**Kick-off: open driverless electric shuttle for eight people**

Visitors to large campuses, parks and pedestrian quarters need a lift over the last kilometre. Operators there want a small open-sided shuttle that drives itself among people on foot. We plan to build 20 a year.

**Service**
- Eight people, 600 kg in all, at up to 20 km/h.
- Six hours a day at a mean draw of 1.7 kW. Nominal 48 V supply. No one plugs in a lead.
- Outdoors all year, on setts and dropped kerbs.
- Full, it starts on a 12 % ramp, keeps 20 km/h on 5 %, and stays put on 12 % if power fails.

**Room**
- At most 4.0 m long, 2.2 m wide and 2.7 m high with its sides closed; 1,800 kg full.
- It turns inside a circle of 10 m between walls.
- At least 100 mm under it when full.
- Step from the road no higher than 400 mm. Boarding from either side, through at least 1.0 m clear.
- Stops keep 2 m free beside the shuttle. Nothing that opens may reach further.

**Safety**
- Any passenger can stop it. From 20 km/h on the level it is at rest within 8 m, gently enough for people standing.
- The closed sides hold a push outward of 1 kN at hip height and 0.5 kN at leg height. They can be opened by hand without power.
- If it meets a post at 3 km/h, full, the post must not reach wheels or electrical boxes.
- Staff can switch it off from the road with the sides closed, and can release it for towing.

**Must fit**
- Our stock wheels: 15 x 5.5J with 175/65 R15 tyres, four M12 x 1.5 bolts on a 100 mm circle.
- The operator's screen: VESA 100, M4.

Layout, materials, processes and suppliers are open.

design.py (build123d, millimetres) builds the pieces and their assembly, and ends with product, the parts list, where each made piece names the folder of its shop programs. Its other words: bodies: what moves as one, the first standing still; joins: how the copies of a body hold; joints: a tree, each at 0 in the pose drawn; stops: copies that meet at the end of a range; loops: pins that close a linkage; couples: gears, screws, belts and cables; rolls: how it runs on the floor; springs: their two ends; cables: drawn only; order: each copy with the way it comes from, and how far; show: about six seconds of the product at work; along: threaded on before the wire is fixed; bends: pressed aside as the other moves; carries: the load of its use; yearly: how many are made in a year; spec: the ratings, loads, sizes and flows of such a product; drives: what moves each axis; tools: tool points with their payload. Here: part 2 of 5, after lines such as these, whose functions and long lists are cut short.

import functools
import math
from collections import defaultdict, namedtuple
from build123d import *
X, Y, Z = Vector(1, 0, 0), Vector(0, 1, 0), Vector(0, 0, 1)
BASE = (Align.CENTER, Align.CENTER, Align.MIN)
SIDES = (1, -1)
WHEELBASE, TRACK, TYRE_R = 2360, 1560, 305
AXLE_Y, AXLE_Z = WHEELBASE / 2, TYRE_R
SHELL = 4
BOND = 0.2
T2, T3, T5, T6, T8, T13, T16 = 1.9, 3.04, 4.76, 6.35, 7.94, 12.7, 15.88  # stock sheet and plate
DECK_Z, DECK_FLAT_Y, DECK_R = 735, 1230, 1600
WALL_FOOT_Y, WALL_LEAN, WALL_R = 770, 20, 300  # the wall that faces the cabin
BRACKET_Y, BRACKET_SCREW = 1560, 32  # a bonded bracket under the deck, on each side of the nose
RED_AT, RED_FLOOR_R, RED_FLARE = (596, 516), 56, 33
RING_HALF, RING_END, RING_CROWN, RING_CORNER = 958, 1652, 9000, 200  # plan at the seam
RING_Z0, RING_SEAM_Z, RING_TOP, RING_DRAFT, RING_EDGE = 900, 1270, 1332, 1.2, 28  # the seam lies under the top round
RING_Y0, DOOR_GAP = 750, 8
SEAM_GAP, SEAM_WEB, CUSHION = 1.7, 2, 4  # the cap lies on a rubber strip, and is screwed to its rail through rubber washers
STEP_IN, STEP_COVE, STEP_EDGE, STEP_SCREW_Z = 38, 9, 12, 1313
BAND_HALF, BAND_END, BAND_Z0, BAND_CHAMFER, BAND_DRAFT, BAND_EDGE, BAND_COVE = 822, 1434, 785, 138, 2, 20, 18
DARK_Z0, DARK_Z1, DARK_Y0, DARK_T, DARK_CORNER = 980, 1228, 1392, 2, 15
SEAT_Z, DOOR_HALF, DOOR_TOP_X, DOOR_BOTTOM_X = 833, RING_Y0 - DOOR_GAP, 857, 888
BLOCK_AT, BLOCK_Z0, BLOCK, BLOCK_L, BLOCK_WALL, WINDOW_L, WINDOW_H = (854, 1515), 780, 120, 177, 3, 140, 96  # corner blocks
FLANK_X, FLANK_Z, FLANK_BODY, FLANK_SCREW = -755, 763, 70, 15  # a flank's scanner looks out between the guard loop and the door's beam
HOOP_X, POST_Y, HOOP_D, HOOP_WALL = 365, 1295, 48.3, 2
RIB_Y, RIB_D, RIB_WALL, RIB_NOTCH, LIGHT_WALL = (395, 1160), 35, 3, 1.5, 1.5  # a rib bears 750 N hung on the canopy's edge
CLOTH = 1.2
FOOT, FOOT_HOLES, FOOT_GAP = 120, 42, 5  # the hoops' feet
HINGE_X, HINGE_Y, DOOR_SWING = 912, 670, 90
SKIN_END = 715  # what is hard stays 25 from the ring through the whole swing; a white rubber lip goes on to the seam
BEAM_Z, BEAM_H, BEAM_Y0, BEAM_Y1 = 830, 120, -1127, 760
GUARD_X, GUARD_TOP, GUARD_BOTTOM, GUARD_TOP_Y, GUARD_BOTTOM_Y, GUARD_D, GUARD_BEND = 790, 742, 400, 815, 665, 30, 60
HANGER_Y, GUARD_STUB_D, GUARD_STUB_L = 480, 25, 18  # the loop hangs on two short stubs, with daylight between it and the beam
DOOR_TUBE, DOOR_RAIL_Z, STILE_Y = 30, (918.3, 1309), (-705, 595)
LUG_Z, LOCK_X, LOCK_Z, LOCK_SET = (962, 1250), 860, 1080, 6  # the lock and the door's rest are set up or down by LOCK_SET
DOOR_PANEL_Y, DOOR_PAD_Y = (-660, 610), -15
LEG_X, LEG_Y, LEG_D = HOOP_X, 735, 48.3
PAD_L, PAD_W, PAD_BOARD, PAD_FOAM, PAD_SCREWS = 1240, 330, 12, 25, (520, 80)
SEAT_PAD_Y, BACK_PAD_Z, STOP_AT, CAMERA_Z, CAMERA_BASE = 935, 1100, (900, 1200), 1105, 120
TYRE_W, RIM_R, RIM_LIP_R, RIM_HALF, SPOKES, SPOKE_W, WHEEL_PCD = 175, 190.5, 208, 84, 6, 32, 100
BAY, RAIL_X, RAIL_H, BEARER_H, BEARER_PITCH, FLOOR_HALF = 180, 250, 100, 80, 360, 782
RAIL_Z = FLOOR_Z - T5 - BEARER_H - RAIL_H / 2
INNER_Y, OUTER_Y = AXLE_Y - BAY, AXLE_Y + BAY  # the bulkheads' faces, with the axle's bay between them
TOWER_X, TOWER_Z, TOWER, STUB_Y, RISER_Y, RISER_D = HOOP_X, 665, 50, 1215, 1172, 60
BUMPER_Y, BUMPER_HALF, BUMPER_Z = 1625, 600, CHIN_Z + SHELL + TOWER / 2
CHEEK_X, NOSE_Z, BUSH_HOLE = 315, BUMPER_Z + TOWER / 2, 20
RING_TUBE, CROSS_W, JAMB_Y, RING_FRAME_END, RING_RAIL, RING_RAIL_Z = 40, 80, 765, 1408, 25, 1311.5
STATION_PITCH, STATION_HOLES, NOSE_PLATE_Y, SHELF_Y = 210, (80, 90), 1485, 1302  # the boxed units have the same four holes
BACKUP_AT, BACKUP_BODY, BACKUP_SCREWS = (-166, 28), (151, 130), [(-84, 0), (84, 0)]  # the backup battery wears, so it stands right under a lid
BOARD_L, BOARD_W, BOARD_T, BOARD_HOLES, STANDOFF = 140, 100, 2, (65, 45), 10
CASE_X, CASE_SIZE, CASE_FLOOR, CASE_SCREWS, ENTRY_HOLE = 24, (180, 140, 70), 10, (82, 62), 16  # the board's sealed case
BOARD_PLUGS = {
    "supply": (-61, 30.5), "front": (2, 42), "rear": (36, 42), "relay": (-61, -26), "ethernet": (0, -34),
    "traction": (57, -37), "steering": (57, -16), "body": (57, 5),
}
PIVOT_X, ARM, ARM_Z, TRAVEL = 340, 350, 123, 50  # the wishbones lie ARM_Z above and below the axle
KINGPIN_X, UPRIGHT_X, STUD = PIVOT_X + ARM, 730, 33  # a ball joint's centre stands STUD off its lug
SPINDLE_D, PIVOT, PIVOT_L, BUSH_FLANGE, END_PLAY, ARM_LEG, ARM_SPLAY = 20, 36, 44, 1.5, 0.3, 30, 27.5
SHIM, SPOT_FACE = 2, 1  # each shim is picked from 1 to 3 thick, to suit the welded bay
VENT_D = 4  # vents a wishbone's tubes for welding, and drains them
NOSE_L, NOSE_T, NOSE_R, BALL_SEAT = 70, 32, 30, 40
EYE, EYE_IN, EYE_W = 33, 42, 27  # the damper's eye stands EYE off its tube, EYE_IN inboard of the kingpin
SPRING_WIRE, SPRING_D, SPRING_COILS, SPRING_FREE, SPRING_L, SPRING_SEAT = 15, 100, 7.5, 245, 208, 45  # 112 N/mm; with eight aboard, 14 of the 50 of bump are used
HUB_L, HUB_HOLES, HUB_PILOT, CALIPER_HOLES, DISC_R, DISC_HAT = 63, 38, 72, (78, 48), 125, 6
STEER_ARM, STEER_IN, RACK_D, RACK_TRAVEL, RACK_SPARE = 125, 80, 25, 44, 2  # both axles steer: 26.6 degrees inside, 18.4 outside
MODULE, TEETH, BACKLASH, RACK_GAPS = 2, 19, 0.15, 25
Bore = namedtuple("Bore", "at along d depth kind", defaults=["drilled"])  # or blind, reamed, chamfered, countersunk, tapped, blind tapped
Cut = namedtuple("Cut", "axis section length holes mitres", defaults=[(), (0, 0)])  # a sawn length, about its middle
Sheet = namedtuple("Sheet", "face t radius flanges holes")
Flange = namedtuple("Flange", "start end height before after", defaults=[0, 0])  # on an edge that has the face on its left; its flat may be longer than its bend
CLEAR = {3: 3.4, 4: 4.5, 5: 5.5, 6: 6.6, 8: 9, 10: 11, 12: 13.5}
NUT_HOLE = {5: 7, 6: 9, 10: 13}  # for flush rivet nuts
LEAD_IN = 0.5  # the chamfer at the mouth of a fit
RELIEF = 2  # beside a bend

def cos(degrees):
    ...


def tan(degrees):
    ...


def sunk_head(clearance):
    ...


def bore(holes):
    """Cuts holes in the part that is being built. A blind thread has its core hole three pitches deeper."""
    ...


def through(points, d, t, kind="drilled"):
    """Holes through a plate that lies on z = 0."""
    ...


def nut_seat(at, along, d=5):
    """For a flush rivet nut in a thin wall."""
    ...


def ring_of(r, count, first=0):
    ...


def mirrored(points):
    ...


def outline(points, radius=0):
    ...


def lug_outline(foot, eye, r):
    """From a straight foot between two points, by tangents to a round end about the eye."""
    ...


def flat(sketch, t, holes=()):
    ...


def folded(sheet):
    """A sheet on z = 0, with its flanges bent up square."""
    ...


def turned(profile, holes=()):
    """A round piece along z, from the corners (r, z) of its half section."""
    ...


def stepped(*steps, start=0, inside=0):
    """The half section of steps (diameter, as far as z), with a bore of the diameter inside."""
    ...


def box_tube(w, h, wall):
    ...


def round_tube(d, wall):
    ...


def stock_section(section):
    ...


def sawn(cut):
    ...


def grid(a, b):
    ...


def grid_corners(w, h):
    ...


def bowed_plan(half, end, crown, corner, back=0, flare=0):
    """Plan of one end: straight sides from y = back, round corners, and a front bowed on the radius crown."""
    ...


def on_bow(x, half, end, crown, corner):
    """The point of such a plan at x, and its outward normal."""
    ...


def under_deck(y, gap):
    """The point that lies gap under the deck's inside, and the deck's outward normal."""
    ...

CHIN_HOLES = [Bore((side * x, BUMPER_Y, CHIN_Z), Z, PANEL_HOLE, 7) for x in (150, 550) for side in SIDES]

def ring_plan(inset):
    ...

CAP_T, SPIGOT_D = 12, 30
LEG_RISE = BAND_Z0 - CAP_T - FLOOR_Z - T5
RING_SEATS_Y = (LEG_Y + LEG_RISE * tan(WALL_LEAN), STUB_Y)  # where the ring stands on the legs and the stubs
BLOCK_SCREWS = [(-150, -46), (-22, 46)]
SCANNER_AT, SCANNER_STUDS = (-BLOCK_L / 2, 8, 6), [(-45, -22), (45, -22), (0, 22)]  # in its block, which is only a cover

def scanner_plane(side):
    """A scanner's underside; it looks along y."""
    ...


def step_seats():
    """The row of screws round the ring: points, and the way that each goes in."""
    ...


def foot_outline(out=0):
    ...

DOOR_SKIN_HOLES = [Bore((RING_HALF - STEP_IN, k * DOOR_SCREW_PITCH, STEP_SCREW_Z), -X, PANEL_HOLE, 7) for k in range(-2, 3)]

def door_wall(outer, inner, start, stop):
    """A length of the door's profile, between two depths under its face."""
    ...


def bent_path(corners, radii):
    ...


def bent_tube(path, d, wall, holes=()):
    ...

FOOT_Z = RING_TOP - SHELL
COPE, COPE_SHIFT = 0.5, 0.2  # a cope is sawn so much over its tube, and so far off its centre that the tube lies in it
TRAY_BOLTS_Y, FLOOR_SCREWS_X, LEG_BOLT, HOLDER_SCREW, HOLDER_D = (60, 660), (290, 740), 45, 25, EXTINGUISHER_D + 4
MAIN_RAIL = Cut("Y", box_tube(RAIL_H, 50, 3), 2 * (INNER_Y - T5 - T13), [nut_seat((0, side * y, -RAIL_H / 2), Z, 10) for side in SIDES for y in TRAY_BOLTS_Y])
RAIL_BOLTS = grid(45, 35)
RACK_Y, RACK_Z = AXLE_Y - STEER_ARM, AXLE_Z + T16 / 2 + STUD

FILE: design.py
RACK_PITCH_LINE, PINION_R = RACK_D / 2 - MODULE, MODULE * TEETH / 2
PINION_Z = RACK_Z + RACK_PITCH_LINE + PINION_R
SADDLE_X, SADDLE_BOLT, STEERING_BOLTS = 160, 30, [(side * 38, y) for side in SIDES for y in (-38, 18)]
SPINDLE_BOLTS = [(x, AXLE_Z + z) for x, z in grid(PIVOT_X, ARM_Z)]
FRAME_BOLTS = [(side * RAIL_X + x, RAIL_Z + z) for side in SIDES for x, z in RAIL_BOLTS]
SADDLE_BOLTS = [(x, RACK_Z + z) for x, z in grid(SADDLE_X, SADDLE_BOLT)]
AXLE_BOLTS = [(x, AXLE_Z + 40 + z) for x, z in grid(32, 90)]
UNDER_SCREWS = grid(RAIL_X, 140)


def bulkhead(holes):
    """Drawn as it stands, with y up."""
    with BuildPart() as plate:
        with BuildSketch():
            add(outline(mirrored([(375, 150), (375, 215), (325, 285), (325, 330), (375, 400), (375, 560), (398, 610), (398, 698)]), 12))
            with Locations((0, 550)):
                RectangleRounded(560, 160, 40, mode=Mode.SUBTRACT)
            with Locations((130, 250), (-130, 250)):
                RectangleRounded(90, 100, 20, mode=Mode.SUBTRACT)
            with Locations((TOWER_X, TOWER_Z), (-TOWER_X, TOWER_Z)):
                Circle(5, mode=Mode.SUBTRACT)  # vents for the welded tubes
            with Locations((RAIL_X, RAIL_Z), (-RAIL_X, RAIL_Z)):
                Circle(5, mode=Mode.SUBTRACT)
        extrude(amount=T5)
        bore(through(SPINDLE_BOLTS, 12.5, T5) + holes)
    return plate.part


def make_inner_bulkhead():
    steering = through(SADDLE_BOLTS + [(x, PINION_Z + z) for x, z in STEERING_BOLTS], CLEAR[8], T5) + through([(0, PINION_Z)], 41, T5)
    return bulkhead(through(FRAME_BOLTS, CLEAR[10], T5) + steering)


def make_outer_bulkhead():
    return bulkhead(through(AXLE_BOLTS, CLEAR[10], T5))


BRACKET_AT, BRACKET_UP = under_deck(BRACKET_Y, BOND + 0.1)
CHEEK_SEAT = BRACKET_AT - BRACKET_UP * BRACKET_SCREW
CHEEK_WAYS = {"brake": (OUTER_Y + 20, 310), "encoder": (OUTER_Y + 40, 385), "lamps": (NOSE_PLATE_Y + 40, RED_AT[1])}
CHEEK_HOLES = [nut_seat((CHEEK_SEAT.Y, CHEEK_SEAT.Z, z), along) for z, along in ((T3, -Z), (0, Z))]  # from both faces, so that it serves both sides
TOW_EYE = (OUTER_Y + 60, 178)


def make_cheek():
    """Braces the outer bulkhead from the bumper against braking and kerbs, keeps the tyre's spray out of the nose, and has the towing eye.

    It ends over the middle of the bumper's beam and rakes back from there, so that the beam is the first steel to be met.
    Drawn as it stands, with x toward the end and y up.
    """
    root, bumper = OUTER_Y + T5, BUMPER_Y - TOWER / 2
    deck = [(point.Y, point.Z) for point, _ in (under_deck(y, 8) for y in (BRACKET_Y + 30, BRACKET_Y - 40))]
    corners = [(root, 150), (1470, 150), (1520, 185), (bumper, 185), (bumper, NOSE_Z), (BUMPER_Y, NOSE_Z), *deck, (root, deck[-1][1])]
    return flat(outline(corners), T3, CHEEK_HOLES + through(CHEEK_WAYS.values(), BUSH_HOLE, T3) + through([TOW_EYE], 26, T3))


BAY_RAIL = Cut("Y", MAIN_RAIL.section, 2 * BAY, [nut_seat((0, y, -RAIL_H / 2), Z) for x, y in UNDER_SCREWS if x > 0])
TOWER_TUBE = Cut("Y", box_tube(TOWER, TOWER, 4), 2 * BAY)  # takes the damper's 15 kN in a 3 g bump
HORN = Cut("Y", box_tube(TOWER, TOWER, 3), BUMPER_Y - TOWER / 2 - OUTER_Y - T5)
TORQUE_TUBE = Cut("X", HORN.section, 2 * RAIL_X - BAY_RAIL.section["h"])  # with its lug it takes the transaxle's 970 N m off the bulkhead
BUMPER_BEAM = Cut("X", HORN.section, 2 * BUMPER_HALF, [nut_seat((hole.at[0], 0, -TOWER / 2), Z) for hole in CHIN_HOLES])


def make_bay_rail():
    return sawn(BAY_RAIL)


def make_tower_tube():
    return sawn(TOWER_TUBE)


def make_horn():
    return sawn(HORN)


def make_bumper_beam():
    return sawn(BUMPER_BEAM)


def make_torque_tube():
    return sawn(TORQUE_TUBE)


def make_torque_lug():
    return flat(lug_outline([(-19, 0), (19, 0)], (0, EYE), 17), T6, through([(0, EYE)], CLEAR[12], T6))


def make_damper_lug():
    return flat(lug_outline([(-20, 0), (20, 0)], (0, EYE), 17), T6, through([(0, EYE)], 12.3, T6))


STUB_L, STUB_DECK = BAND_Z0 - TOWER_Z - TOWER / 2, DECK_Z - SHELL - TOWER_Z - TOWER / 2
SPIGOT = [(SPIGOT_D / 2, 0), (SPIGOT_D / 2, SHELL - LEAD_IN), (SPIGOT_D / 2 - LEAD_IN, SHELL), (0, SHELL)]  # steel bears on steel through the tub
RING_STUB = stepped((34, STUB_DECK - 6), (64, STUB_DECK), (46, STUB_L))[:-1] + [(r, STUB_L + z) for r, z in SPIGOT]
RING_STUB_HOLES = [Bore((0, 0, STUB_L + SHELL), -Z, 12, 25, "blind tapped")]


def make_ring_stub():
    return turned(RING_STUB, RING_STUB_HOLES)


STATION_SEATS = [nut_seat((k * STATION_PITCH + x, y, T3), -Z) for k in (-1, 0, 1) for x, y in grid(*STATION_HOLES)]
BACKUP_SEATS = [nut_seat((BACKUP_AT[0] + x, BACKUP_AT[1] + y, T3), -Z) for x, y in BACKUP_SCREWS]
CASE_SEATS = [nut_seat((CASE_X + x, y, T3), -Z) for x, y in grid(*STATION_HOLES)]
EQUIPMENT_PLATE_HOLES = STATION_SEATS + BACKUP_SEATS + CASE_SEATS


def make_equipment_plate():
    return flat(outline(grid_corners(2 * HOOP_X - RING_TUBE, 2 * (RING_FRAME_END - SHELF_Y)), 4), T3, EQUIPMENT_PLATE_HOLES)


def make_nose_plate():
    root, end = OUTER_Y + T5 - NOSE_PLATE_Y, BUMPER_Y - NOSE_PLATE_Y
    return flat(outline([(-CHEEK_X, root), (CHEEK_X, root), (CHEEK_X, end), (-CHEEK_X, end)], 6), T3, STATION_SEATS)


def make_skid_plate():
    return flat(outline(grid_corners(2 * RAIL_X + 50, 2 * BAY - 20), 20), T3, through(UNDER_SCREWS, 6, T3))


# ---------------------------------------------------------------- wishbone and upright
SPINDLE_HALF = BAY - SHIM
PIVOT_FACE = SPINDLE_HALF - END_PLAY - BUSH_FLANGE
PIVOT_Y = PIVOT_FACE + SPOT_FACE - PIVOT_L / 2
PIVOT_SPOT = Bore((0, 0, PIVOT_L / 2), -Z, 32, SPOT_FACE, "blind")  # faced to the arm's width along the spindle after welding
PIVOT_SEAT = Bore((0, 0, PIVOT_L / 2 - SPOT_FACE), -Z, 23, PIVOT_L - SPOT_FACE, "reamed")
PIVOT_BLOCK = Cut("Z", {"type": "rect", "w": PIVOT, "h": PIVOT}, PIVOT_L, [PIVOT_SPOT, PIVOT_SEAT])
PIVOT_TUBE = Cut("Z", round_tube(ARM_LEG, 2), 2 * PIVOT_Y - PIVOT_L, [Bore((ARM_LEG / 2, 0, 0), -X, VENT_D, ARM_LEG)])
LEG_RUN = ARM - NOSE_L - PIVOT / 2
WISHBONE_LEG = Cut("X", box_tube(ARM_LEG, ARM_LEG, 2.5), LEG_RUN / cos(ARM_SPLAY), [Bore((0, 0, ARM_LEG / 2), -Z, VENT_D, ARM_LEG)], (-ARM_SPLAY, -ARM_SPLAY))
NOSE_HOLES = [Bore((0, 0, -NOSE_T / 2), Z, BALL_SEAT, NOSE_T, "reamed")]
SPINDLE_END = [(SPINDLE_D / 2 - 0.02, SPINDLE_HALF - 1), (SPINDLE_D / 2 - 1, SPINDLE_HALF), (0, SPINDLE_HALF)]
SPINDLE = [(r, -z) for r, z in SPINDLE_END[::-1]] + SPINDLE_END
SPINDLE_HOLES = [Bore(Z * end * SPINDLE_HALF, -Z * end, 12, 24, "blind tapped") for end in SIDES]


def make_pivot_block():
    return sawn(PIVOT_BLOCK)


def make_pivot_tube():
    """Joins the two pivot blocks round the spindle. It closes the wishbone's triangle, so that the legs can't be drawn together."""
    return sawn(PIVOT_TUBE)


def make_wishbone_leg():
    return sawn(WISHBONE_LEG)


def nose_outline():
    return lug_outline([(-NOSE_L, 41), (-NOSE_L, -41)], (0, 0), NOSE_R)


def make_wishbone_nose():
    with BuildPart() as nose:
        extrude(nose_outline(), NOSE_T / 2, Z, both=True)
        bore(NOSE_HOLES)
    return nose.part


def make_spindle():
    return turned(SPINDLE, SPINDLE_HOLES)


CALIPER_BOLTS = [(CALIPER_HOLES[0], side * CALIPER_HOLES[1]) for side in SIDES]
UPRIGHT_HOLES = through(grid(HUB_HOLES, HUB_HOLES) + CALIPER_BOLTS, CLEAR[10], T16)
BALL_LUG_HOLES = through([(KINGPIN_X - UPRIGHT_X, 0)], 16, T16, "reamed")
STEERING_EYE = (KINGPIN_X - STEER_IN - UPRIGHT_X, -STEER_ARM)
STEERING_LUG_HOLES = through([STEERING_EYE], 16, T16, "reamed")


def make_upright():
    """Drawn with x toward the end of the shuttle. Turned over, it serves the other side."""
    half = [(-122, 20), (-40, 98), (40, 98), (96, 62)]
    return flat(outline([(x, -y) for x, y in half] + half[::-1], 12), T16, UPRIGHT_HOLES + through([(0, 0)], HUB_PILOT + 0.4, T16))


def make_ball_lug():
    return flat(lug_outline([(0, -30), (0, 30)], BALL_LUG_HOLES[0].at[:2], 24), T16, BALL_LUG_HOLES)


def make_steering_lug():
    return flat(lug_outline([(0, -112), (0, -58)], STEERING_EYE, 20), T16, STEERING_LUG_HOLES)


COLLAR_THREAD, COLLAR_T = 50, 12
SPRING_COLLAR = stepped((SPRING_D, 0), (SPRING_D - 2 * SPRING_WIRE - 2, 6), start=-COLLAR_T, inside=COLLAR_THREAD)
SPRING_COLLAR_HOLES = [Bore((x, y, -COLLAR_T / 2), -Vector(x, y).normalized(), 6, 8, "blind") for x, y in ring_of(SPRING_D / 2, 4, 45)]  # for a hook spanner
COLLAR_SET_SCREW, SET_SCREW_L = Bore(X * SPRING_D / 2 - Z * COLLAR_T / 2, -X, 6, (SPRING_D - COLLAR_THREAD) / 2 + 1, "tapped"), 10


def make_spring_collar():
    return turned(SPRING_COLLAR, SPRING_COLLAR_HOLES + [COLLAR_SET_SCREW])


def make_spring():  # the room that its coils take as fitted
    return turned(stepped((SPRING_D, SPRING_L), inside=SPRING_D - 2 * SPRING_WIRE))


# ---------------------------------------------------------------- steering gear
JOINT_BACK = 20  # from the end of the rack to the centre of its ball joint
RACK_HALF = PIVOT_X - STEER_IN - JOINT_BACK
RACK = [(0, -RACK_HALF), (RACK_D / 2 - 1, -RACK_HALF), (RACK_D / 2 - 0.025, 1 - RACK_HALF), (RACK_D / 2 - 0.025, RACK_HALF - 1), (RACK_D / 2 - 1, RACK_HALF), (0, RACK_HALF)]
RACK_HOLES = [Bore(Z * end * RACK_HALF, -Z * end, 14, 22, "blind tapped") for end in SIDES]


def make_rack():
    """Along z, with its teeth toward x."""
    root, top = RACK_PITCH_LINE - 1.25 * MODULE, RACK_D / 2 + 1
    width = [math.pi * MODULE / 4 + (x - RACK_PITCH_LINE) * tan(20) for x in (root, top)]
    with BuildPart() as rack:
        add(turned(RACK, RACK_HOLES))
        with BuildSketch(Plane.XZ):
            with GridLocations(0, math.pi * MODULE, 1, RACK_GAPS):
                Polygon((root, -width[0]), (top, -width[1]), (top, width[1]), (root, width[0]), align=None)
        extrude(amount=RACK_D, both=True, mode=Mode.SUBTRACT)
    return rack.part


# Along the pinion, z is 0 on the bulkhead.
MESH_Z, FACE, HOUSING_L, HOUSING_HALF = RACK_Y - INNER_Y, 24, 88, 50
BIG_SEAT, SMALL_SEAT, SMALL_Z, SEAT_GRIP = (47, 14.2), (40, 12.2), 70, 0.015  # bearings 6204 and 6203 in M7 seats, with their end play
STUB_D, STUB_END, KEY, KEY_L, KEY_Z, KEY_DEPTH = 18, -70, 6, 32, -44, 3.5  # DIN 6885
PINION_TIP = PINION_R + MODULE
PINION = [
    (0, STUB_END), (STUB_D / 2 - 0.8, STUB_END), (STUB_D / 2 + 0.006, STUB_END + 0.8), (STUB_D / 2 + 0.006, -3), (10.007, -2), (10.007, BIG_SEAT[1] - 0.1),
    (13, BIG_SEAT[1] - 0.1), (13, MESH_Z - FACE / 2), (PINION_TIP, MESH_Z - FACE / 2), (PINION_TIP, MESH_Z + FACE / 2), (11, MESH_Z + FACE / 2),
    (11, SMALL_Z), (8.506, SMALL_Z), (8.506, SMALL_Z + 11.2), (7.7, SMALL_Z + 12), (0, SMALL_Z + 12),
]


def tooth_gap():
    """One gap of the pinion, about the x axis."""
    base, root = PINION_R * cos(20), PINION_R - 1.25 * MODULE

    def flank(r):
        pressure = math.acos(base / r)
        angle = (math.pi * MODULE / 2 + BACKLASH) / (2 * PINION_R) - (tan(20) - math.radians(20)) + math.tan(pressure) - pressure
        return Vector(r * math.cos(angle), r * math.sin(angle))

    points = [flank(base + (PINION_TIP + 0.3 - base) * (k / 5) ** 2) for k in range(6)]
    foot = points[0] * (root / base)
    with BuildSketch() as gap:
        with BuildLine():
            Polyline((foot.X, 0), foot, points[0])
            Spline(*points)
            Line(points[-1], (PINION_TIP + 1, 0))
            mirror(about=Plane.XZ)
        make_face()
        fillet(gap.vertices().filter_by(lambda v: v.X < root and abs(v.Y) > 0.1), 0.38 * MODULE)
    return gap.sketch


def make_pinion():
    with BuildPart() as pinion:
        add(turned(PINION))
        with BuildSketch(Plane.XY.offset(MESH_Z - FACE / 2)):
            with PolarLocations(0, TEETH, 180 / TEETH):
                add(tooth_gap())
        extrude(amount=FACE, mode=Mode.SUBTRACT)
        with BuildSketch(Plane.YZ.offset(STUB_D / 2)):
            with Locations((0, KEY_Z)):
                SlotOverall(KEY_L, KEY, rotation=90)
        extrude(amount=-KEY_DEPTH, mode=Mode.SUBTRACT)
    return pinion.part


RACK_OFFSET, GUIDE_SEAT, GUIDE_D, GUIDE_IN = PINION_Z - RACK_Z, 36, 42, 25
HOUSING_SECTION, HOUSING_DROP = {"type": "rect", "w": 2 * HOUSING_HALF, "h": 110}, 3
SEALING_CAP = (28, 4)
PINION_BORES = [Bore((0, 0, 0), Z, 31, HOUSING_L - SEALING_CAP[1], "blind"), Bore((0, 0, 0), Z, SMALL_SEAT[0] - SEAT_GRIP, SMALL_Z + SMALL_SEAT[1], "reamed"), Bore((0, 0, 0), Z, 43, SMALL_Z - 1), Bore((0, 0, 0), Z, BIG_SEAT[0] - SEAT_GRIP, BIG_SEAT[1], "reamed")]
SEALING_CAP_SEAT = Bore((0, 0, HOUSING_L), -Z, *SEALING_CAP, "reamed")  # through it an anvil backs the small bearing's inner ring, and then the pinion
HOUSING_BOLT_HOLES = [Bore((x, y, 0), Z, 8, 20, "blind tapped") for x, y in STEERING_BOLTS]
RACK_BORE = Bore((HOUSING_HALF, -RACK_OFFSET, MESH_Z), -X, GUIDE_SEAT, 2 * HOUSING_HALF, "reamed")  # one bore seats both guides


def make_rack_housing():
    with BuildPart() as housing:
        with Locations((0, -HOUSING_DROP, 0)):
            Box(HOUSING_SECTION["w"], HOUSING_SECTION["h"], HOUSING_L, align=BASE)
        bore([*PINION_BORES, SEALING_CAP_SEAT, *HOUSING_BOLT_HOLES, RACK_BORE])
    return housing.part


GUIDE_L, GUIDE_BORE, GUIDE_BUSH, WIPER = RACK_HALF - RACK_TRAVEL - RACK_SPARE - HOUSING_HALF, 26, (28, GUIDE_IN), (32, 4)  # its end is the rack's stop
WIPER_Z = GUIDE_L - WIPER[1] - 1
GUIDE_SPIGOT = [(GUIDE_SEAT / 2 - 0.8, -GUIDE_IN), (GUIDE_SEAT / 2 - 0.025, 1 - GUIDE_IN), (GUIDE_SEAT / 2 - 0.025, 0), (GUIDE_D / 2, 0)]
GUIDE_NOSE = [(GUIDE_D / 2 - 1, GUIDE_L), (GUIDE_D / 2, GUIDE_L - 1)]
GUIDE_INNER_SEAT = [(GUIDE_BUSH[0] / 2 + LEAD_IN, -GUIDE_IN), (GUIDE_BUSH[0] / 2, LEAD_IN - GUIDE_IN), (GUIDE_BUSH[0] / 2, 0), (GUIDE_BORE / 2, 0)]  # its bush backs the rack at the mesh
GUIDE_OUTER_SEAT = [
    (WIPER[0] / 2 + LEAD_IN, GUIDE_L), (WIPER[0] / 2, GUIDE_L - LEAD_IN), (WIPER[0] / 2, WIPER_Z),
    (GUIDE_BUSH[0] / 2, WIPER_Z), (GUIDE_BUSH[0] / 2, WIPER_Z - GUIDE_BUSH[1]), (GUIDE_BORE / 2, WIPER_Z - GUIDE_BUSH[1]),
]


def make_rack_guide():
    return turned(GUIDE_SPIGOT + GUIDE_NOSE[::-1] + GUIDE_OUTER_SEAT + GUIDE_INNER_SEAT[::-1])


SADDLE_HOLES = [Bore((side * SADDLE_BOLT, 0, T16 / 2), Y, 8, 18, "blind tapped") for side in SIDES]


def make_guide_saddle():
    return flat(lug_outline([(-45, 0), (45, 0)], (0, MESH_Z), 38), T16, SADDLE_HOLES + through([(0, MESH_Z)], GUIDE_D + 0.5, T16))


ROD_END, PIN_END = 50, 140  # from the outer and the inner ball's centre to the track rod; the inner pin is long, to carry the boot
TRACK_ROD_L = ARM - ROD_END - PIN_END
TRACK_ROD = Cut("Z", {"type": "hex", "af": 22}, TRACK_ROD_L, [Bore(Z * end * TRACK_ROD_L / 2, -Z * end, 12, 28, "blind tapped") for end in SIDES])


def make_track_rod():
    return sawn(TRACK_ROD)


# ---------------------------------------------------------------- bench legs
BENCH_LEG = Cut("Y", round_tube(LEG_D, 2), LEG_RISE / cos(WALL_LEAN), mitres=(-WALL_LEAN, -WALL_LEAN))
LEG_FOOT_HOLES = through([(side * LEG_BOLT, 2 * BEARER_PITCH - LEG_Y) for side in SIDES], CLEAR[10], T5)
LEG_CAP = stepped((64, CAP_T))[:-1] + [(r, CAP_T + z) for r, z in SPIGOT]
LEG_CAP_HOLES = through([(0, 0)], 12, CAP_T + SHELL, "tapped")


def make_bench_leg():
    return sawn(BENCH_LEG)


def leg_foot_outline(out=0):
    return outline(grid_corners(126 + 2 * out, 64 + 2 * out), 10 + out)


def make_leg_foot():
    return flat(leg_foot_outline(), T5, LEG_FOOT_HOLES)


def make_leg_cap():
    return turned(LEG_CAP, LEG_CAP_HOLES)


# ---------------------------------------------------------------- ring frame
RING_SECTION, RING_FRAME_Z = box_tube(RING_TUBE, RING_TUBE, 3), BAND_Z0 + SHELL + RING_TUBE / 2
SHELF_Z, RAIL_PLAY = RING_FRAME_Z + 8, 0.15
RUNNER_Y, DOOR_POST_X, RING_RAIL_IN = (JAMB_Y + CROSS_W + RING_FRAME_END) / 2, 770, STEP_IN + SHELL + CUSHION + RING_RAIL / 2
RUNNER = Cut("Y", RING_SECTION, RING_FRAME_END - JAMB_Y - CROSS_W, [  # the screw goes in by the upper hole and bears on the lower wall
    Bore((0, y - RUNNER_Y, end * RING_TUBE / 2), -Z * end, d, 4) for y in RING_SEATS_Y for end, d in ((1, 20), (-1, CLEAR[12]))])
CROSS_TUBE = Cut("X", box_tube(CROSS_W, RING_TUBE, 3), 2 * DOOR_POST_X + RING_TUBE + 10)
POST = Cut("Z", RING_SECTION, FOOT_Z - T13 - RING_FRAME_Z - RING_TUBE / 2)
HINGE_POST = POST._replace(section=box_tube(RING_TUBE, CROSS_W, 3))
OUTRIGGER_X = (HOOP_X + RING_TUBE + DOOR_POST_X) / 2
OUTRIGGER = Cut("X", RING_SECTION, DOOR_POST_X - HOOP_X, [  # one takes the brace, the other the flank's scanner, whose screws go in by the far wall
    Bore((-FLANK_X + side * FLANK_SCREW - OUTRIGGER_X, end * RING_TUBE / 2, 0), -Y * end, d, 4) for side in SIDES for end, d in ((1, 12), (-1, CLEAR[5]))])
BRACE_RUN = STUB_Y - JAMB_Y - CROSS_W
BRACE = Cut("X", box_tube(RING_RAIL, RING_RAIL, 2), BRACE_RUN / cos(45), mitres=(-45, 45))  # ties the hinge post back, against the door's weight
STRUT_END, STRUT_FACING = on_bow(HOOP_X, *ring_plan(RING_RAIL_IN + RING_RAIL / 2))
STRUT = Cut("X", box_tube(RING_RAIL, RING_RAIL, 2), STRUT_END.Y - POST_Y - RING_TUBE / 2 - RAIL_PLAY - 0.1, mitres=(0, round(math.degrees(math.asin(STRUT_FACING.X)), 1)))
POST_PLATE_HOLES = through(grid(FOOT_HOLES, FOOT_HOLES), 10, T13, "tapped")
CAMERA_SCREWS, CAMERA_Y = [(side * 30, CAMERA_Z) for side in SIDES], RING_END - RING_RAIL_IN - RING_RAIL / 2 - 2 * RAIL_PLAY
LOCK_SCREWS = [(side * 20, y) for side in SIDES for y in (-11, 141)]
LOCK_SLOTS = [(side * x, y) for side in SIDES for x, y in ((39, 12), (20, 168))]
JAMB_HOLES, JAMB_CABLE = through([(LOCK_X + x, LOCK_Z + y) for x, y in LOCK_SLOTS], 6, T5, "tapped"), (808, 1190)
SCANNER_PLATE_Z, SCANNER_PLATE_HOLES = RING_Z0 + SHELL + 20, through(SCANNER_STUDS, 7.5, T6)
SCANNER_HANG = SCANNER_PLATE_Z - BLOCK_Z0 - SCANNER_AT[2]
ARM_ROOT = Vector(HOOP_X + RING_TUBE / 2, POST_Y)
ARM_REACH = Vector(*tuple(scanner_plane(1).from_local_coords((-25, 10)))[:2]) - ARM_ROOT
ARM_SLANT = round(math.degrees(math.atan(ARM_REACH.Y / ARM_REACH.X)))
SCANNER_ARM = Cut("X", box_tube(RING_RAIL, RING_RAIL, 2), round(ARM_REACH.length), mitres=(ARM_SLANT, 0))  # from a hoop's post


def make_runner():
    return sawn(RUNNER)


def make_cross_tube():
    return sawn(CROSS_TUBE)


def make_post():
    return sawn(POST)


def make_hinge_post():
    return sawn(HINGE_POST)


def make_outrigger():
    return sawn(OUTRIGGER)


def make_brace():
    return sawn(BRACE)


def make_strut():
    return sawn(STRUT)


def make_scanner_arm():
    return sawn(SCANNER_ARM)


def make_scanner_plate():
    return flat(outline(grid_corners(120, 70), 10), T6, SCANNER_PLATE_HOLES)


def make_post_plate():
    return flat(foot_outline(FOOT_GAP + 6), T13, POST_PLATE_HOLES + through([(0, 0)], 10, T13))


def ring_rail_path():
    """The ring's plan, with a straight for the bender's clamp between the crown and each corner."""
    half, end, crown, corner = ring_plan(RING_RAIL_IN)
    bow = math.degrees(math.asin((half - corner) / (crown - corner)) - 2.2 * RING_RAIL / crown)
    peak = end - RAIL_PLAY + crown * (1 / cos(bow) - 1)
    return bent_path([(half, JAMB_Y), (half, peak - half * tan(bow)), (0, peak), (-half, peak - half * tan(bow)), (-half, JAMB_Y)], (corner, crown, corner))


RING_RAIL_SECTION = box_tube(RING_RAIL, RING_RAIL, 2)
RING_RAIL_HOLES = [nut_seat(point - Z * RING_RAIL_Z + way * (ring_rail_path().distance_to((point.X, point.Y, 0)) - RING_RAIL / 2 - 0.15), way) for point, way in step_seats()]


def make_ring_rail():
    path = ring_rail_path()
    with BuildPart() as rail:
        sweep(Plane(path @ 0, x_dir=Z, z_dir=path % 0) * stock_section(RING_RAIL_SECTION), path)
        bore(RING_RAIL_HOLES)
    return rail.part


def make_jamb():
    """Closes the ring's section beside the door. Drawn as it stands, with y up."""
    corners = [(696, 793), (809, 793), (813, 908), (941, 908), (949, 1290), (913, 1290), (913, 1324), (739, 1324)]
    return flat(outline(corners, (3, 16, 4, 24, 24, 4, 7, 22)), T5, JAMB_HOLES + through([JAMB_CABLE], BUSH_HOLE, T5))


def make_camera_plate():
    return flat(outline([(-50, CAMERA_Z - 25), (50, CAMERA_Z - 25), (50, RING_RAIL_Z + 6), (-50, RING_RAIL_Z + 6)], 6), T3, through(CAMERA_SCREWS, CLEAR[5], T3))


# ---------------------------------------------------------------- corner block
def block_body(side):
    window = (-BLOCK_L / 2, side * BLOCK / 2, BLOCK / 2)
    with BuildPart() as block:
        with BuildSketch(Plane.XZ):
            add(outline([(-BLOCK_L - BLOCK * tan(BAND_DRAFT), 0), (0, 0), (0, BLOCK), (-BLOCK_L, BLOCK)]))
        extrude(amount=BLOCK / 2, both=True)
        fillet(block.edges().filter_by(lambda e: e.center().X > -BLOCK_L and e.center().Z < BLOCK - 1), 5)
        fillet(block.edges().filter_by(Axis.Y).group_by(Axis.Z)[-1].sort_by(Axis.X)[0], BAND_COVE + 1)
        with Locations((-BLOCK_WALL - BLOCK_L, 0, BLOCK_WALL)):
            Box(2 * BLOCK_L, BLOCK - 2 * BLOCK_WALL, BLOCK - 2 * BLOCK_WALL, align=BASE, mode=Mode.SUBTRACT)
        with Locations(window):
            Box(WINDOW_L, 4 * BLOCK_WALL, WINDOW_H, mode=Mode.SUBTRACT)
        with Locations((-BLOCK_L - 33, side * SCANNER_AT[1], BLOCK - BLOCK_WALL)):
            Box(2 * BLOCK_L, 58, BLOCK_WALL, align=BASE, mode=Mode.SUBTRACT)  # it slides on past the scanner's studs
        with Locations([(x, side * y, BLOCK - 18) for x, y in BLOCK_SCREWS]):
            Cylinder(5.5, 17, align=BASE)
        bore([Bore((x, side * y, BLOCK), -Z, 3.9, 18) for x, y in BLOCK_SCREWS])
    return block.part


def make_right_corner_block():
    return block_body(1)


def make_left_corner_block():
    return block_body(-1)


def make_scanner_window():
    return flat(outline(grid_corners(WINDOW_L + 14, WINDOW_H + 14), 3), DARK_T)


# ---------------------------------------------------------------- door
DOOR_SECTION, DOOR_X = box_tube(DOOR_TUBE, DOOR_TUBE, 2), RING_HALF - STEP_IN - SHELL - DOOR_TUBE / 2

DOOR_RAIL_Y, HANGER_Z0 = sum(STILE_Y) / 2, BEAM_Z - BEAM_H / 2 + T13
GUARD_STUB_Z = HANGER_Z0 - T13 - GUARD_STUB_L / 2
HANGER_Z = (HANGER_Z0 + DOOR_RAIL_Z[1] + DOOR_TUBE / 2) / 2
BEAM_Y, BEAM_SCREWS_Z, PANEL_SCREWS_Z = (BEAM_Y0 + BEAM_Y1) / 2, (BEAM_Z - 35, BEAM_Z + 35), (921, 1307)
BOTTOM_RAIL = Cut("Y", DOOR_SECTION, STILE_Y[1] - STILE_Y[0] + DOOR_TUBE)
TOP_RAIL = BOTTOM_RAIL._replace(holes=[nut_seat((DOOR_TUBE / 2, hole.at[1] - DOOR_RAIL_Y, STEP_SCREW_Z - DOOR_RAIL_Z[1]), -X) for hole in DOOR_SKIN_HOLES])
STILE_Z = sum(DOOR_RAIL_Z) / 2
STILE = Cut("Z", DOOR_SECTION, DOOR_RAIL_Z[1] - DOOR_RAIL_Z[0] - DOOR_TUBE)
HANGER = Cut("Z", DOOR_SECTION, 2 * (HANGER_Z - HANGER_Z0), [
    *[Bore((end * DOOR_TUBE / 2, 0, z - HANGER_Z), -X * end, d, 3) for z in BEAM_SCREWS_Z for end, d in ((-1, 12), (1, CLEAR[6]))],
    *[nut_seat((-DOOR_TUBE / 2, 0, z - HANGER_Z), X) for z in PANEL_SCREWS_Z]])
DOOR_BEAM = Cut("Y", box_tube(BEAM_H, DOOR_TUBE, 3), BEAM_Y1 - BEAM_Y0 - 2 * T3, [nut_seat((-DOOR_TUBE / 2, side * HANGER_Y - BEAM_Y, z - BEAM_Z), X, 6) for side in SIDES for z in BEAM_SCREWS_Z])
GUARD_BAR = Cut("Z", round_tube(GUARD_D, LIGHT_WALL), GUARD_TOP - GUARD_BOTTOM - 12, [
    Bore((0, GUARD_D / 2, end * ((GUARD_TOP - GUARD_BOTTOM) / 2 + COPE_SHIFT)), -Y, GUARD_D + COPE, GUARD_D) for end in SIDES])
GUARD_STUB = Cut("Z", round_tube(GUARD_STUB_D, 2), GUARD_STUB_L, [Bore((0, GUARD_D / 2, GUARD_TOP - COPE_SHIFT - GUARD_STUB_Z), -Y, GUARD_D + COPE, GUARD_D)])


def make_bottom_rail():
    return sawn(BOTTOM_RAIL)


def make_top_rail():
    return sawn(TOP_RAIL)


def make_stile():
    return sawn(STILE)


def make_hanger():
    return sawn(HANGER)


def make_door_beam():
    return sawn(DOOR_BEAM)


def make_beam_cap():
    return flat(outline(grid_corners(BEAM_H, DOOR_TUBE), 6), T3)


def guard_path():
    """Half of the loop, drawn flat with y up."""
    return bent_path([(0, GUARD_TOP), (GUARD_TOP_Y, GUARD_TOP), (GUARD_BOTTOM_Y, GUARD_BOTTOM), (0, GUARD_BOTTOM)], GUARD_BEND)


def make_guard_half():
    return bent_tube(guard_path(), GUARD_D, LIGHT_WALL)


def make_guard_bar():
    return sawn(GUARD_BAR)


def make_guard_stub():
    return sawn(GUARD_STUB)


def make_guard_tab():
    reach = DOOR_X - DOOR_TUBE / 2 - GUARD_X
    return flat(outline([(-14, -25), (reach, -25), (reach, 25), (-14, 25)], 4), T13, through([(reach - DOOR_TUBE / 2, 0)], 6, T13))  # the hole drains the hanger


DOOR_PANEL_HOLES = through([(side * HANGER_Y, z) for side in SIDES for z in PANEL_SCREWS_Z], 6, T2)


def make_door_panel():
    pad, (free, hinged) = through([(DOOR_PAD_Y + x, STILE_Z + z) for x, z in grid(*PAD_SCREWS)], CLEAR[5], T2), DOOR_PANEL_Y
    return flat(outline([(free, 905), (hinged, 905), (hinged, 1324), (free, 1324)], 10), T2, DOOR_PANEL_HOLES + pad)


LOCK_HALF, BOLT_D, STRIKER_GAP, STRIKER_L = DOOR_X - DOOR_TUBE / 2 - LOCK_X, 16, 4, 54
BOLT_Z = JAMB_Y - T5 - T6 + STILE_Y[0]  # from the lock's bracket


def make_striker():
    """A tongue on the free stile. The lock's bolt drops through its eye, with 2 of play across the door and 8 along it."""
    with BuildSketch() as tongue:
        add(outline([(-REST_HALF, -STRIKER_L / 2), (LOCK_HALF, -STRIKER_L / 2), (LOCK_HALF, STRIKER_L / 2), (-REST_HALF, STRIKER_L / 2)], 8))
        SlotOverall(BOLT_D + 16, BOLT_D + 4, rotation=90, mode=Mode.SUBTRACT)
    return flat(tongue.sketch, T8)


# The rest and the bracket are drawn as they hang on the jamb: x inboard, y up, z out of the jamb
REST_HALF, REST_H, REST_RAMP, REST_FLAT, REST_SCREWS = 24, 25, 12, 20, [(12, side * 18) for side in SIDES]
REST_AT, LOCK_BRACKET_BEND = Vector(0, -STRIKER_GAP - T8 - REST_H / 2, T6 + BOLT_Z), 10
DOOR_REST = Cut("Z", {"type": "rect", "w": 2 * REST_HALF, "h": REST_H}, STRIKER_L, [
    Bore((0, -REST_H / 2, 0), Y, BOLT_D + 4, REST_H), *[Bore((x, -REST_H / 2, z), Y, 3.9, 14, "blind") for x, z in REST_SCREWS]])
RAMP_PLANE = Plane((REST_HALF - REST_FLAT, REST_H / 2, 0), z_dir=Y.rotate(Axis.Z, REST_RAMP))
REST_SCREW_HOLES = [Bore(REST_AT + Vector(x, -REST_H / 2 - T6, z), Y, CLEAR[5], T6) for x, z in REST_SCREWS]


def make_door_rest():
    """The striker rides up its ramp and lies on it, so that a passenger's weight can't take the door off its bolt."""
    with BuildPart() as rest:
        add(sawn(DOOR_REST))
        split(bisect_by=RAMP_PLANE, keep=Keep.BOTTOM)
    return rest.part


def lock_bracket_sheet():
    shelf = REST_AT - Y * REST_H / 2
    heel, (ear, low), (neck, high) = shelf.Y + LOCK_BRACKET_BEND, *LOCK_SLOTS[:2]
    half = [(REST_HALF, heel), (REST_HALF, heel + 5), (ear + 11, low - 18), (ear + 11, low + 18), (neck + 11, low + 38), (neck + 11, high + 18)]
    with BuildSketch() as face:
        add(outline(mirrored(half)))
        fillet(face.vertices().filter_by(lambda v: v.Y > heel + 1), 4)
        with Locations(LOCK_SLOTS):
            SlotCenterToCenter(2 * LOCK_SET, CLEAR[6], rotation=90, mode=Mode.SUBTRACT)
    holes = [*through(LOCK_SCREWS, 6, T6, "tapped"), *REST_SCREW_HOLES, Bore(shelf - Y * T6, Y, 10, T6)]  # the last drains the bolt's hole
    return Sheet(face.sketch, T6, LOCK_BRACKET_BEND, [Flange((-REST_HALF, heel), (REST_HALF, heel), REST_AT.Z + STRIKER_L / 2)], holes)


def make_lock_bracket():
    """Carries the lock above the striker and the rest under it. In its slots the two are set to the door as it hangs."""
    return folded(lock_bracket_sheet())


# The hinge's pieces are drawn about its axis
DOOR_MOTOR_BOLTS, DOOR_SHAFT, DOOR_KEY, PIN_L, KNUCKLE_R, KNUCKLE_DROP = ring_of(22.5, 4, 45), 18, (KEY, 11.8), 16, 22, 8
LUG_R, COVER_SCREWS_X = 29, (72, 106)
COVER_THREADS = [Bore((-x, -LUG_R, T13 / 2), Y, 5, 16, "blind tapped") for x in COVER_SCREWS_X]
UPPER_LUG_HOLES = through([(0, 0)], 14, T13, "reamed") + COVER_THREADS
DOOR_BUSH, DOOR_MOTOR_HOLES, PILOT_SEAT = (20, 8), through(DOOR_MOTOR_BOLTS, CLEAR[5], T13), Bore((0, 0, T13), -Z, 26.5, 3.2, "blind")
LOWER_LUG_HOLES = DOOR_MOTOR_HOLES + [PILOT_SEAT, Bore((0, 0, 0), Z, DOOR_BUSH[0], T13, "reamed")] + COVER_THREADS
UPPER_KNUCKLE_HOLES = through([(0, 0)], 10, T16, "tapped")
LOWER_KNUCKLE_HOLES = through([(0, 0)], DOOR_SHAFT, T16, "reamed") + [Bore((KNUCKLE_R, 0, T16 / 2), -X, 6, KNUCKLE_R - DOOR_SHAFT / 2 + 1, "tapped")]


def hinge_lug_outline():
    """Cranked, so that the door's edge can swing in behind it."""
    foot, r = JAMB_Y - T5 - HINGE_Y, LUG_R
    with BuildSketch() as lug:
        with BuildLine():
            FilletPolyline((-170, foot), (-135, -r), (0, -r), radius=25)
            ThreePointArc((0, -r), (r, 0), (0, r))
            FilletPolyline((0, r), (-90, r), (-90, foot), radius=8)
            Line((-90, foot), (-170, foot))
        make_face()
    return lug.sketch


def make_upper_lug():
    return flat(hinge_lug_outline(), T13, UPPER_LUG_HOLES)


def make_lower_lug():
    with BuildPart() as lug:
        add(flat(hinge_lug_outline(), T13, LOWER_LUG_HOLES))
        with Locations(Plane((0, 0, T13 - PILOT_SEAT.depth), z_dir=-Z)):
            Cone(PILOT_SEAT.d / 2, 0, PILOT_SEAT.d / 2 / tan(59), align=BASE, mode=Mode.SUBTRACT)  # the drill's point
    return lug.part


TAIL_HALF, TAIL_L, STOP_X, KNUCKLE_HUB, FORK_EAR, FORK_L = 13, 78, -68, 42, 10, 26
KNUCKLE_Z = (LUG_Z[0] - KNUCKLE_DROP - T16, LUG_Z[1] + T13 + 1 - PIN_L - T16)
DOOR_STOP = Cut("Z", {"type": "rect", "w": 20, "h": 16}, KNUCKLE_DROP + T16)


def make_door_stop():
    return sawn(DOOR_STOP)


def knuckle_outline(tail=False):
    """Its fork is welded round the stile, and its round hub fills the cover's notch all through the swing.

    The lower one's tail meets the stop under the lug when the door is open.
    """
    stile = Vector(DOOR_X - HINGE_X, STILE_Y[1] + DOOR_TUBE / 2 - HINGE_Y)
    with BuildSketch() as knuckle:
        Circle(KNUCKLE_HUB)
        split(bisect_by=Plane.YZ, keep=Keep.BOTTOM)
        add(lug_outline([(stile.X + end * (DOOR_TUBE / 2 + FORK_EAR), stile.Y - FORK_L) for end in (-1, 1)], (0, 0), KNUCKLE_R))
        with Locations(stile):
            Rectangle(DOOR_TUBE + 0.4, DOOR_TUBE, align=(Align.CENTER, Align.MAX), mode=Mode.SUBTRACT)
        if tail:
            RectangleRounded(2 * TAIL_HALF, TAIL_L, 4, align=(Align.CENTER, Align.MIN))
    return knuckle.sketch


def make_upper_knuckle():
    return flat(knuckle_outline(), T16, UPPER_KNUCKLE_HOLES)


def make_lower_knuckle():
    with BuildPart() as knuckle:
        add(flat(knuckle_outline(tail=True), T16, LOWER_KNUCKLE_HOLES))
        Box(DOOR_KEY[1], DOOR_KEY[0], T16, align=(Align.MIN, Align.CENTER, Align.MIN), mode=Mode.SUBTRACT)  # DIN 6885
    return knuckle.part


# The hinge's cover is drawn as it stands: x inboard from the axis, y up, z toward the jamb
COVER_BEND, COVER_GAP, COVER_DEPTH, COVER_BAFFLE = 3, 3, RING_Y0 - 2 - HINGE_Y + LUG_R + T2, 43
COVER_X, COVER_NOTCH_X, COVER_LID_X = (17, 172), 34, (45, 92)
COVER_Z, COVER_WALL_Z = (893.5, 1338), (906, 1324)  # the skin's flanges slide in between these, over the floor and under the lid
COVER_HOLES = through([(x, z + T13 / 2) for x in COVER_SCREWS_X for z in LUG_Z], 6, T2)


def hinge_cover_sheet():
    """A wall with a side, a floor and a lid. A baffle under the lower knuckle keeps a finger from the stop when the door is open."""
    bend, edge, notch, (reach, lid), (foot, head) = COVER_BEND + T2, COVER_X[0], COVER_NOTCH_X, COVER_LID_X, COVER_WALL_Z
    side, low, high = COVER_X[1] - bend, COVER_Z[0] + bend, COVER_Z[1] - bend
    with BuildSketch() as face:
        Polygon((notch, low), (side, low), (side, high), (lid, high), (lid, head), (edge, head), (edge, foot), (notch, foot), align=None)
        with Locations([(0, z + T16 / 2) for z in KNUCKLE_Z]):
            Rectangle(2 * notch, T16 + 2 * COVER_GAP, mode=Mode.SUBTRACT)
    flanges = [
        Flange((edge, KNUCKLE_Z[0] - COVER_GAP), (edge, foot), COVER_BAFFLE),
        Flange((side, low + RELIEF), (side, high - RELIEF), COVER_DEPTH),
        Flange((notch, low), (side - RELIEF, low), COVER_DEPTH, before=notch - edge),
        Flange((side - RELIEF, high), (lid, high), COVER_DEPTH, after=lid - reach),
    ]
    return Sheet(face.sketch, T2, COVER_BEND, flanges, COVER_HOLES)


def make_hinge_cover():
    """Shuts lugs, motor and stop off from the cabin. Stile, panel and pad stay 25 from it."""
    return folded(hinge_cover_sheet())


# ---------------------------------------------------------------- pads
INSERT_HOLE = 8
PAD_BOARD_HOLES = through(grid(*PAD_SCREWS), INSERT_HOLE, PAD_BOARD)


def pad_outline(out=0):
    return outline(grid_corners(PAD_L + 2 * out, PAD_W + 2 * out), 40 + out)


def make_pad_board():
    return flat(pad_outline(), PAD_BOARD, PAD_BOARD_HOLES)


def make_pad_foam():
    return flat(pad_outline(-3), PAD_FOAM)


def pad_body(out):
    with BuildPart() as body:
        extrude(Plane.XY.offset(-20) * pad_outline(out), 20 + PAD_BOARD + PAD_FOAM + out, Z)
        fillet(body.edges().group_by(Axis.Z)[-1], 12 + out)
    return body.part


def make_pad_cover():
    with BuildPart() as cover:
        add(pad_body(0.1 + CLOTH))
        add(pad_body(0.1), mode=Mode.SUBTRACT)
        split(bisect_by=Plane.XY)
    return cover.part


CASE_LID_HOLES = through(grid(*CASE_SCREWS), CLEAR[4], T3)


def make_case_lid():
    return flat(outline(grid_corners(*CASE_SIZE[:2]), 8), T3, CASE_LID_HOLES + through(BOARD_PLUGS.values(), ENTRY_HOLE, T3))


def make_controller_board():
    return flat(outline(grid_corners(BOARD_L, BOARD_W), 3), BOARD_T, through(grid(*BOARD_HOLES), 3.2, BOARD_T))


# ---------------------------------------------------------------- bought: fasteners and bearings
def hexagon(af, h):
    with BuildPart() as prism:
        with BuildSketch():
            RegularPolygon(af / 2, 6, major_radius=False)
        extrude(amount=h)
    return prism.part


def socket_screw(profile, key):
    with BuildPart() as screw:
        add(turned(profile))
        with Locations((0, 0, profile[-1][1] - 0.6 * key)):
            add(hexagon(key, key), mode=Mode.SUBTRACT)
    return screw.part


def make_cap_screw(d, length):  # ISO 4762
    head, key = {3: (5.5, 2.5), 4: (7, 3), 5: (8.5, 4), 6: (10, 5), 8: (13, 6), 10: (16, 8), 12: (18, 10)}[d]
    return socket_screw(stepped((d, 0), (head, d), start=-length), key)


def make_sunk_screw(length):  # ISO 10642 M5
    head = sunk_head(CLEAR[5])
    return socket_screw([(0, -length), (2.5, -length), (2.5, 2.5 - head / 2), (head / 2, 0), (0, 0)], 3)


def make_panel_screw(length):  # ISO 7380-2 M5
    return socket_screw([(0, -length), (2.5, -length), (2.5, 0), (5.9, 0), (5.9, 1), (4.4, 1), (3.5, 2.1), (2.2, 2.75), (0, 2.75)], 3)


def make_tapping_screw(length):  # 4.8, pan head
    with BuildPart() as screw:
        add(turned([(0, -length), (0.5, -length), (2.4, 3.8 - length), (2.4, 0), (4.55, 0), (4.55, 2.3), (3, 4), (0, 4)]))
        with Locations((0, 0, 4)):
            Box(4.6, 1, 4, mode=Mode.SUBTRACT)
            Box(1, 4.6, 4, mode=Mode.SUBTRACT)
    return screw.part


def make_set_screw():  # ISO 4026 M6
    return socket_screw([(0, -SET_SCREW_L), (2, -SET_SCREW_L), (3, 1 - SET_SCREW_L), (3, 0), (0, 0)], 3)


def make_shoulder_screw(length):  # ISO 7379, 12 with M10
    return socket_screw(stepped((10, -3), (7.9, 0), (11.98, length), (18, length + 8), start=-16), 6)


def make_nut(d, af, h, collar=0):
    with BuildPart() as nut:
        add(hexagon(af, h))
        if collar:
            Cylinder(0.47 * af, collar, align=BASE)
        Cylinder(d / 2, 3 * af, mode=Mode.SUBTRACT)
    return nut.part


def make_wheel_bolt():
    with BuildPart() as bolt:
        add(turned(stepped((12, 0), (22, 3), start=-30)))
        add(hexagon(17, 14))
    return bolt.part


def make_flush_rivet_nut(d, length, shank=3):
    r, play = NUT_HOLE[d] / 2, 0.03
    return turned([(d / 2, -length), (r - play, -length), (r - play, -LEAD_IN - play), (r + LEAD_IN, 0), (d / 2 + 0.2, 0), (d / 2 + 0.2, -shank), (d / 2, -shank)])


def make_wood_insert():
    return turned(stepped((INSERT_HOLE + 0.08, 0), start=-10, inside=5))


def make_standoff():
    with BuildPart() as standoff:
        add(hexagon(5.5, STANDOFF))
        add(turned(stepped((3, 0), start=-6)))
        bore([Bore((0, 0, STANDOFF), -Z, 3, 7)])
    return standoff.part


def make_ring(inside, outside, width):
    return turned(stepped((outside, width), inside=inside))


def make_flanged_bush(inside, outside, length, flange, t):
    return turned(stepped((outside, 0), (flange, t), start=t - length, inside=inside))


def make_key(length):  # DIN 6885 A
    with BuildPart() as key:
        with BuildSketch():
            SlotOverall(length, KEY)
        extrude(amount=KEY)
    return key.part


def make_sealing_cap():
    """A rubber-clad cup, with its face on z = 0."""
    r, h = SEALING_CAP[0] / 2, SEALING_CAP[1]
    return turned([(0, 0), (0, -1.5), (r - 2, -1.5), (r - 2, -h), (r - LEAD_IN, -h), (r, LEAD_IN - h), (r, 0)])


def make_grommet():
    return turned(stepped((RISER_D + 8, -SHELL), (RISER_D, 0), (RISER_D + 8, 3), start=-SHELL - 3, inside=RISER_D - 6))


def make_cable_bush():
    return turned(stepped((BUSH_HOLE + 0.4, 0), (BUSH_HOLE + 6, 2), start=-8, inside=BUSH_HOLE - 6))


def make_cable_entry():
    return turned(stepped((ENTRY_HOLE + 3, -T3), (ENTRY_HOLE, 0), (ENTRY_HOLE + 4, 3), (11, 8), start=-T3 - 3, inside=7.2))


def make_stud(d, length):
    return turned(stepped((d, 0), start=-length))


def make_seam_strip():
    """Glued inside the tub's edge. Its web seals the seam, and its lip leads the cap into line."""
    half, inner = RING_HALF, SHELL + BOND
    section = [(0.3, 0), (inner, 0), (inner + 18 * tan(RING_DRAFT), -18), (inner + 3, -18), (inner + 3, SEAM_WEB), (inner + 5, 10), (inner + 3, 10), (inner + 0.1, SEAM_WEB), (0.3, SEAM_WEB)]
    plan = Pos(0, 0, RING_SEAM_Z) * bowed_plan(*ring_plan(0), back=JAMB_Y + 5)
    with BuildPart() as strip:
        sweep(Plane.XZ.offset(-JAMB_Y - 5) * outline([(half - inset, RING_SEAM_Z + z) for inset, z in section]), Wire(plan.edges().sort_by(Axis.Y)[1:]))
    return strip.part


def make_finger_guard():
    with BuildPart() as lip:
        add(door_wall(0, SHELL + BOND, SKIN_END + BOND, DOOR_HALF))
        add(door_wall(SHELL + BOND, SHELL + BOND + 2, SKIN_END - 15, SKIN_END + 5))
    return lip.part


BOOT_SEAT, BOOT_L = 15, 2 * (RACK_TRAVEL + RACK_SPARE) + JOINT_BACK + 24  # its folds close and open by a third of this
BOOT_SPIGOT_Z, BOOT_SPIGOT_R, BOOT_SPIGOT_D, BALANCE_TUBE = 10, (30, 44), 9, (6, 4)  # on the first fold; the tube's outside and its bore


def make_rack_boot():
    """From the end of the guide to the ball joint's pin, with a clip on each end. Its spigot, along x, takes the balance tube."""
    folds = [(26.5 + 3.5 * (-1) ** k, 5 * k) for k in range(1, 26)]
    inside = [(GUIDE_D / 2 - 0.2, -BOOT_SEAT), (GUIDE_D / 2 - 0.2, 1), *folds, (6.3, BOOT_L), (6.3, BOOT_L + 10)]
    outside = [(GUIDE_D / 2 + 3, -BOOT_SEAT), (GUIDE_D / 2 + 3, 1), *[(r + 2, z) for r, z in folds], (9.5, BOOT_L + 0.5), (9.5, BOOT_L + 10)]
    root, tip = BOOT_SPIGOT_R
    with BuildPart() as boot:
        add(turned(inside + outside[::-1]))
        with Locations(Plane((root, 0, BOOT_SPIGOT_Z), z_dir=X)):
            Cylinder(BOOT_SPIGOT_D / 2, tip - root, align=BASE)
        bore([Bore((tip, 0, BOOT_SPIGOT_Z), -X, BALANCE_TUBE[1], tip - GUIDE_D / 2)])
    return boot.part


# ---------------------------------------------------------------- bought: wheel, hub and brake
HUB_X, HUB_FLANGE = UPRIGHT_X + T16, 12
RIM_SEAT, RIM_WEB = HUB_X + HUB_L + DISC_HAT - TRACK / 2, 12  # from the tyre's middle to the rim's seat
WHEEL_BOLTS, DISC_SCREW = ring_of(WHEEL_PCD / 2, 4, 45), (WHEEL_PCD / 2, 0)


def make_tyre():
    half, bead = TYRE_W / 2, RIM_HALF - 13
    outer = [(RIM_R, bead), (RIM_LIP_R + 0.5, bead), (RIM_LIP_R + 8, half - 4), (250, half), (TYRE_R, half - 5), (TYRE_R, 0)]
    inner = [(TYRE_R - 16, half - 14), (RIM_LIP_R + 20, half - 10), (RIM_R, bead - 14)]
    with BuildPart() as tyre:
        with BuildSketch(Plane.XZ):
            with BuildLine():
                FilletPolyline(*outer, radius=(1, 8, 90, 30))
                FilletPolyline((TYRE_R - 16, 0), *inner, radius=25)
                Line(inner[-1], outer[0])
                mirror(about=Plane.XZ)
            make_face()
            with Locations([(TYRE_R, z) for z in (-38, -13, 13, 38)]):
                Rectangle(14, 7, mode=Mode.SUBTRACT)
        revolve(axis=Axis.Z)
    return tyre.part


def make_rim():
    bead, barrel = RIM_HALF - 13, RIM_R - 8
    section = [
        (28.1, RIM_SEAT), (72, RIM_SEAT), (84, RIM_SEAT + 14), (barrel, bead - 16), (barrel, -bead), (RIM_LIP_R - 6, -RIM_HALF), (RIM_LIP_R, -RIM_HALF), (RIM_LIP_R, -bead),
        (RIM_R, -bead), (RIM_R, bead), (RIM_LIP_R, bead), (RIM_LIP_R, RIM_HALF), (RIM_LIP_R - 9, RIM_HALF), (RIM_R + 2, bead + 4), (barrel - 4, bead + 5),
        (120, RIM_HALF - 3), (74, bead + 4), (34, bead - 4), (34, bead), (0, bead + 3), (0, bead - 8), (28.1, bead - 8),
    ]
    with BuildSketch() as windows:
        Circle(barrel - 5)
        Circle(80, mode=Mode.SUBTRACT)
        with PolarLocations(RIM_R / 2, SPOKES):
            Rectangle(RIM_R, SPOKE_W, mode=Mode.SUBTRACT)
        fillet(windows.vertices().filter_by(lambda v: Vector(v).length > 120), 28)
        fillet(windows.vertices().filter_by(lambda v: Vector(v).length < 81), 20)
    with BuildPart() as rim:
        add(turned(section))
        extrude(windows.sketch, RIM_HALF, Z, mode=Mode.SUBTRACT)
        bore([Bore((x, y, RIM_HALF), -Z, d, RIM_HALF - floor) for x, y in WHEEL_BOLTS for d, floor in ((27, RIM_SEAT + RIM_WEB), (13, RIM_SEAT))])
    return rim.part
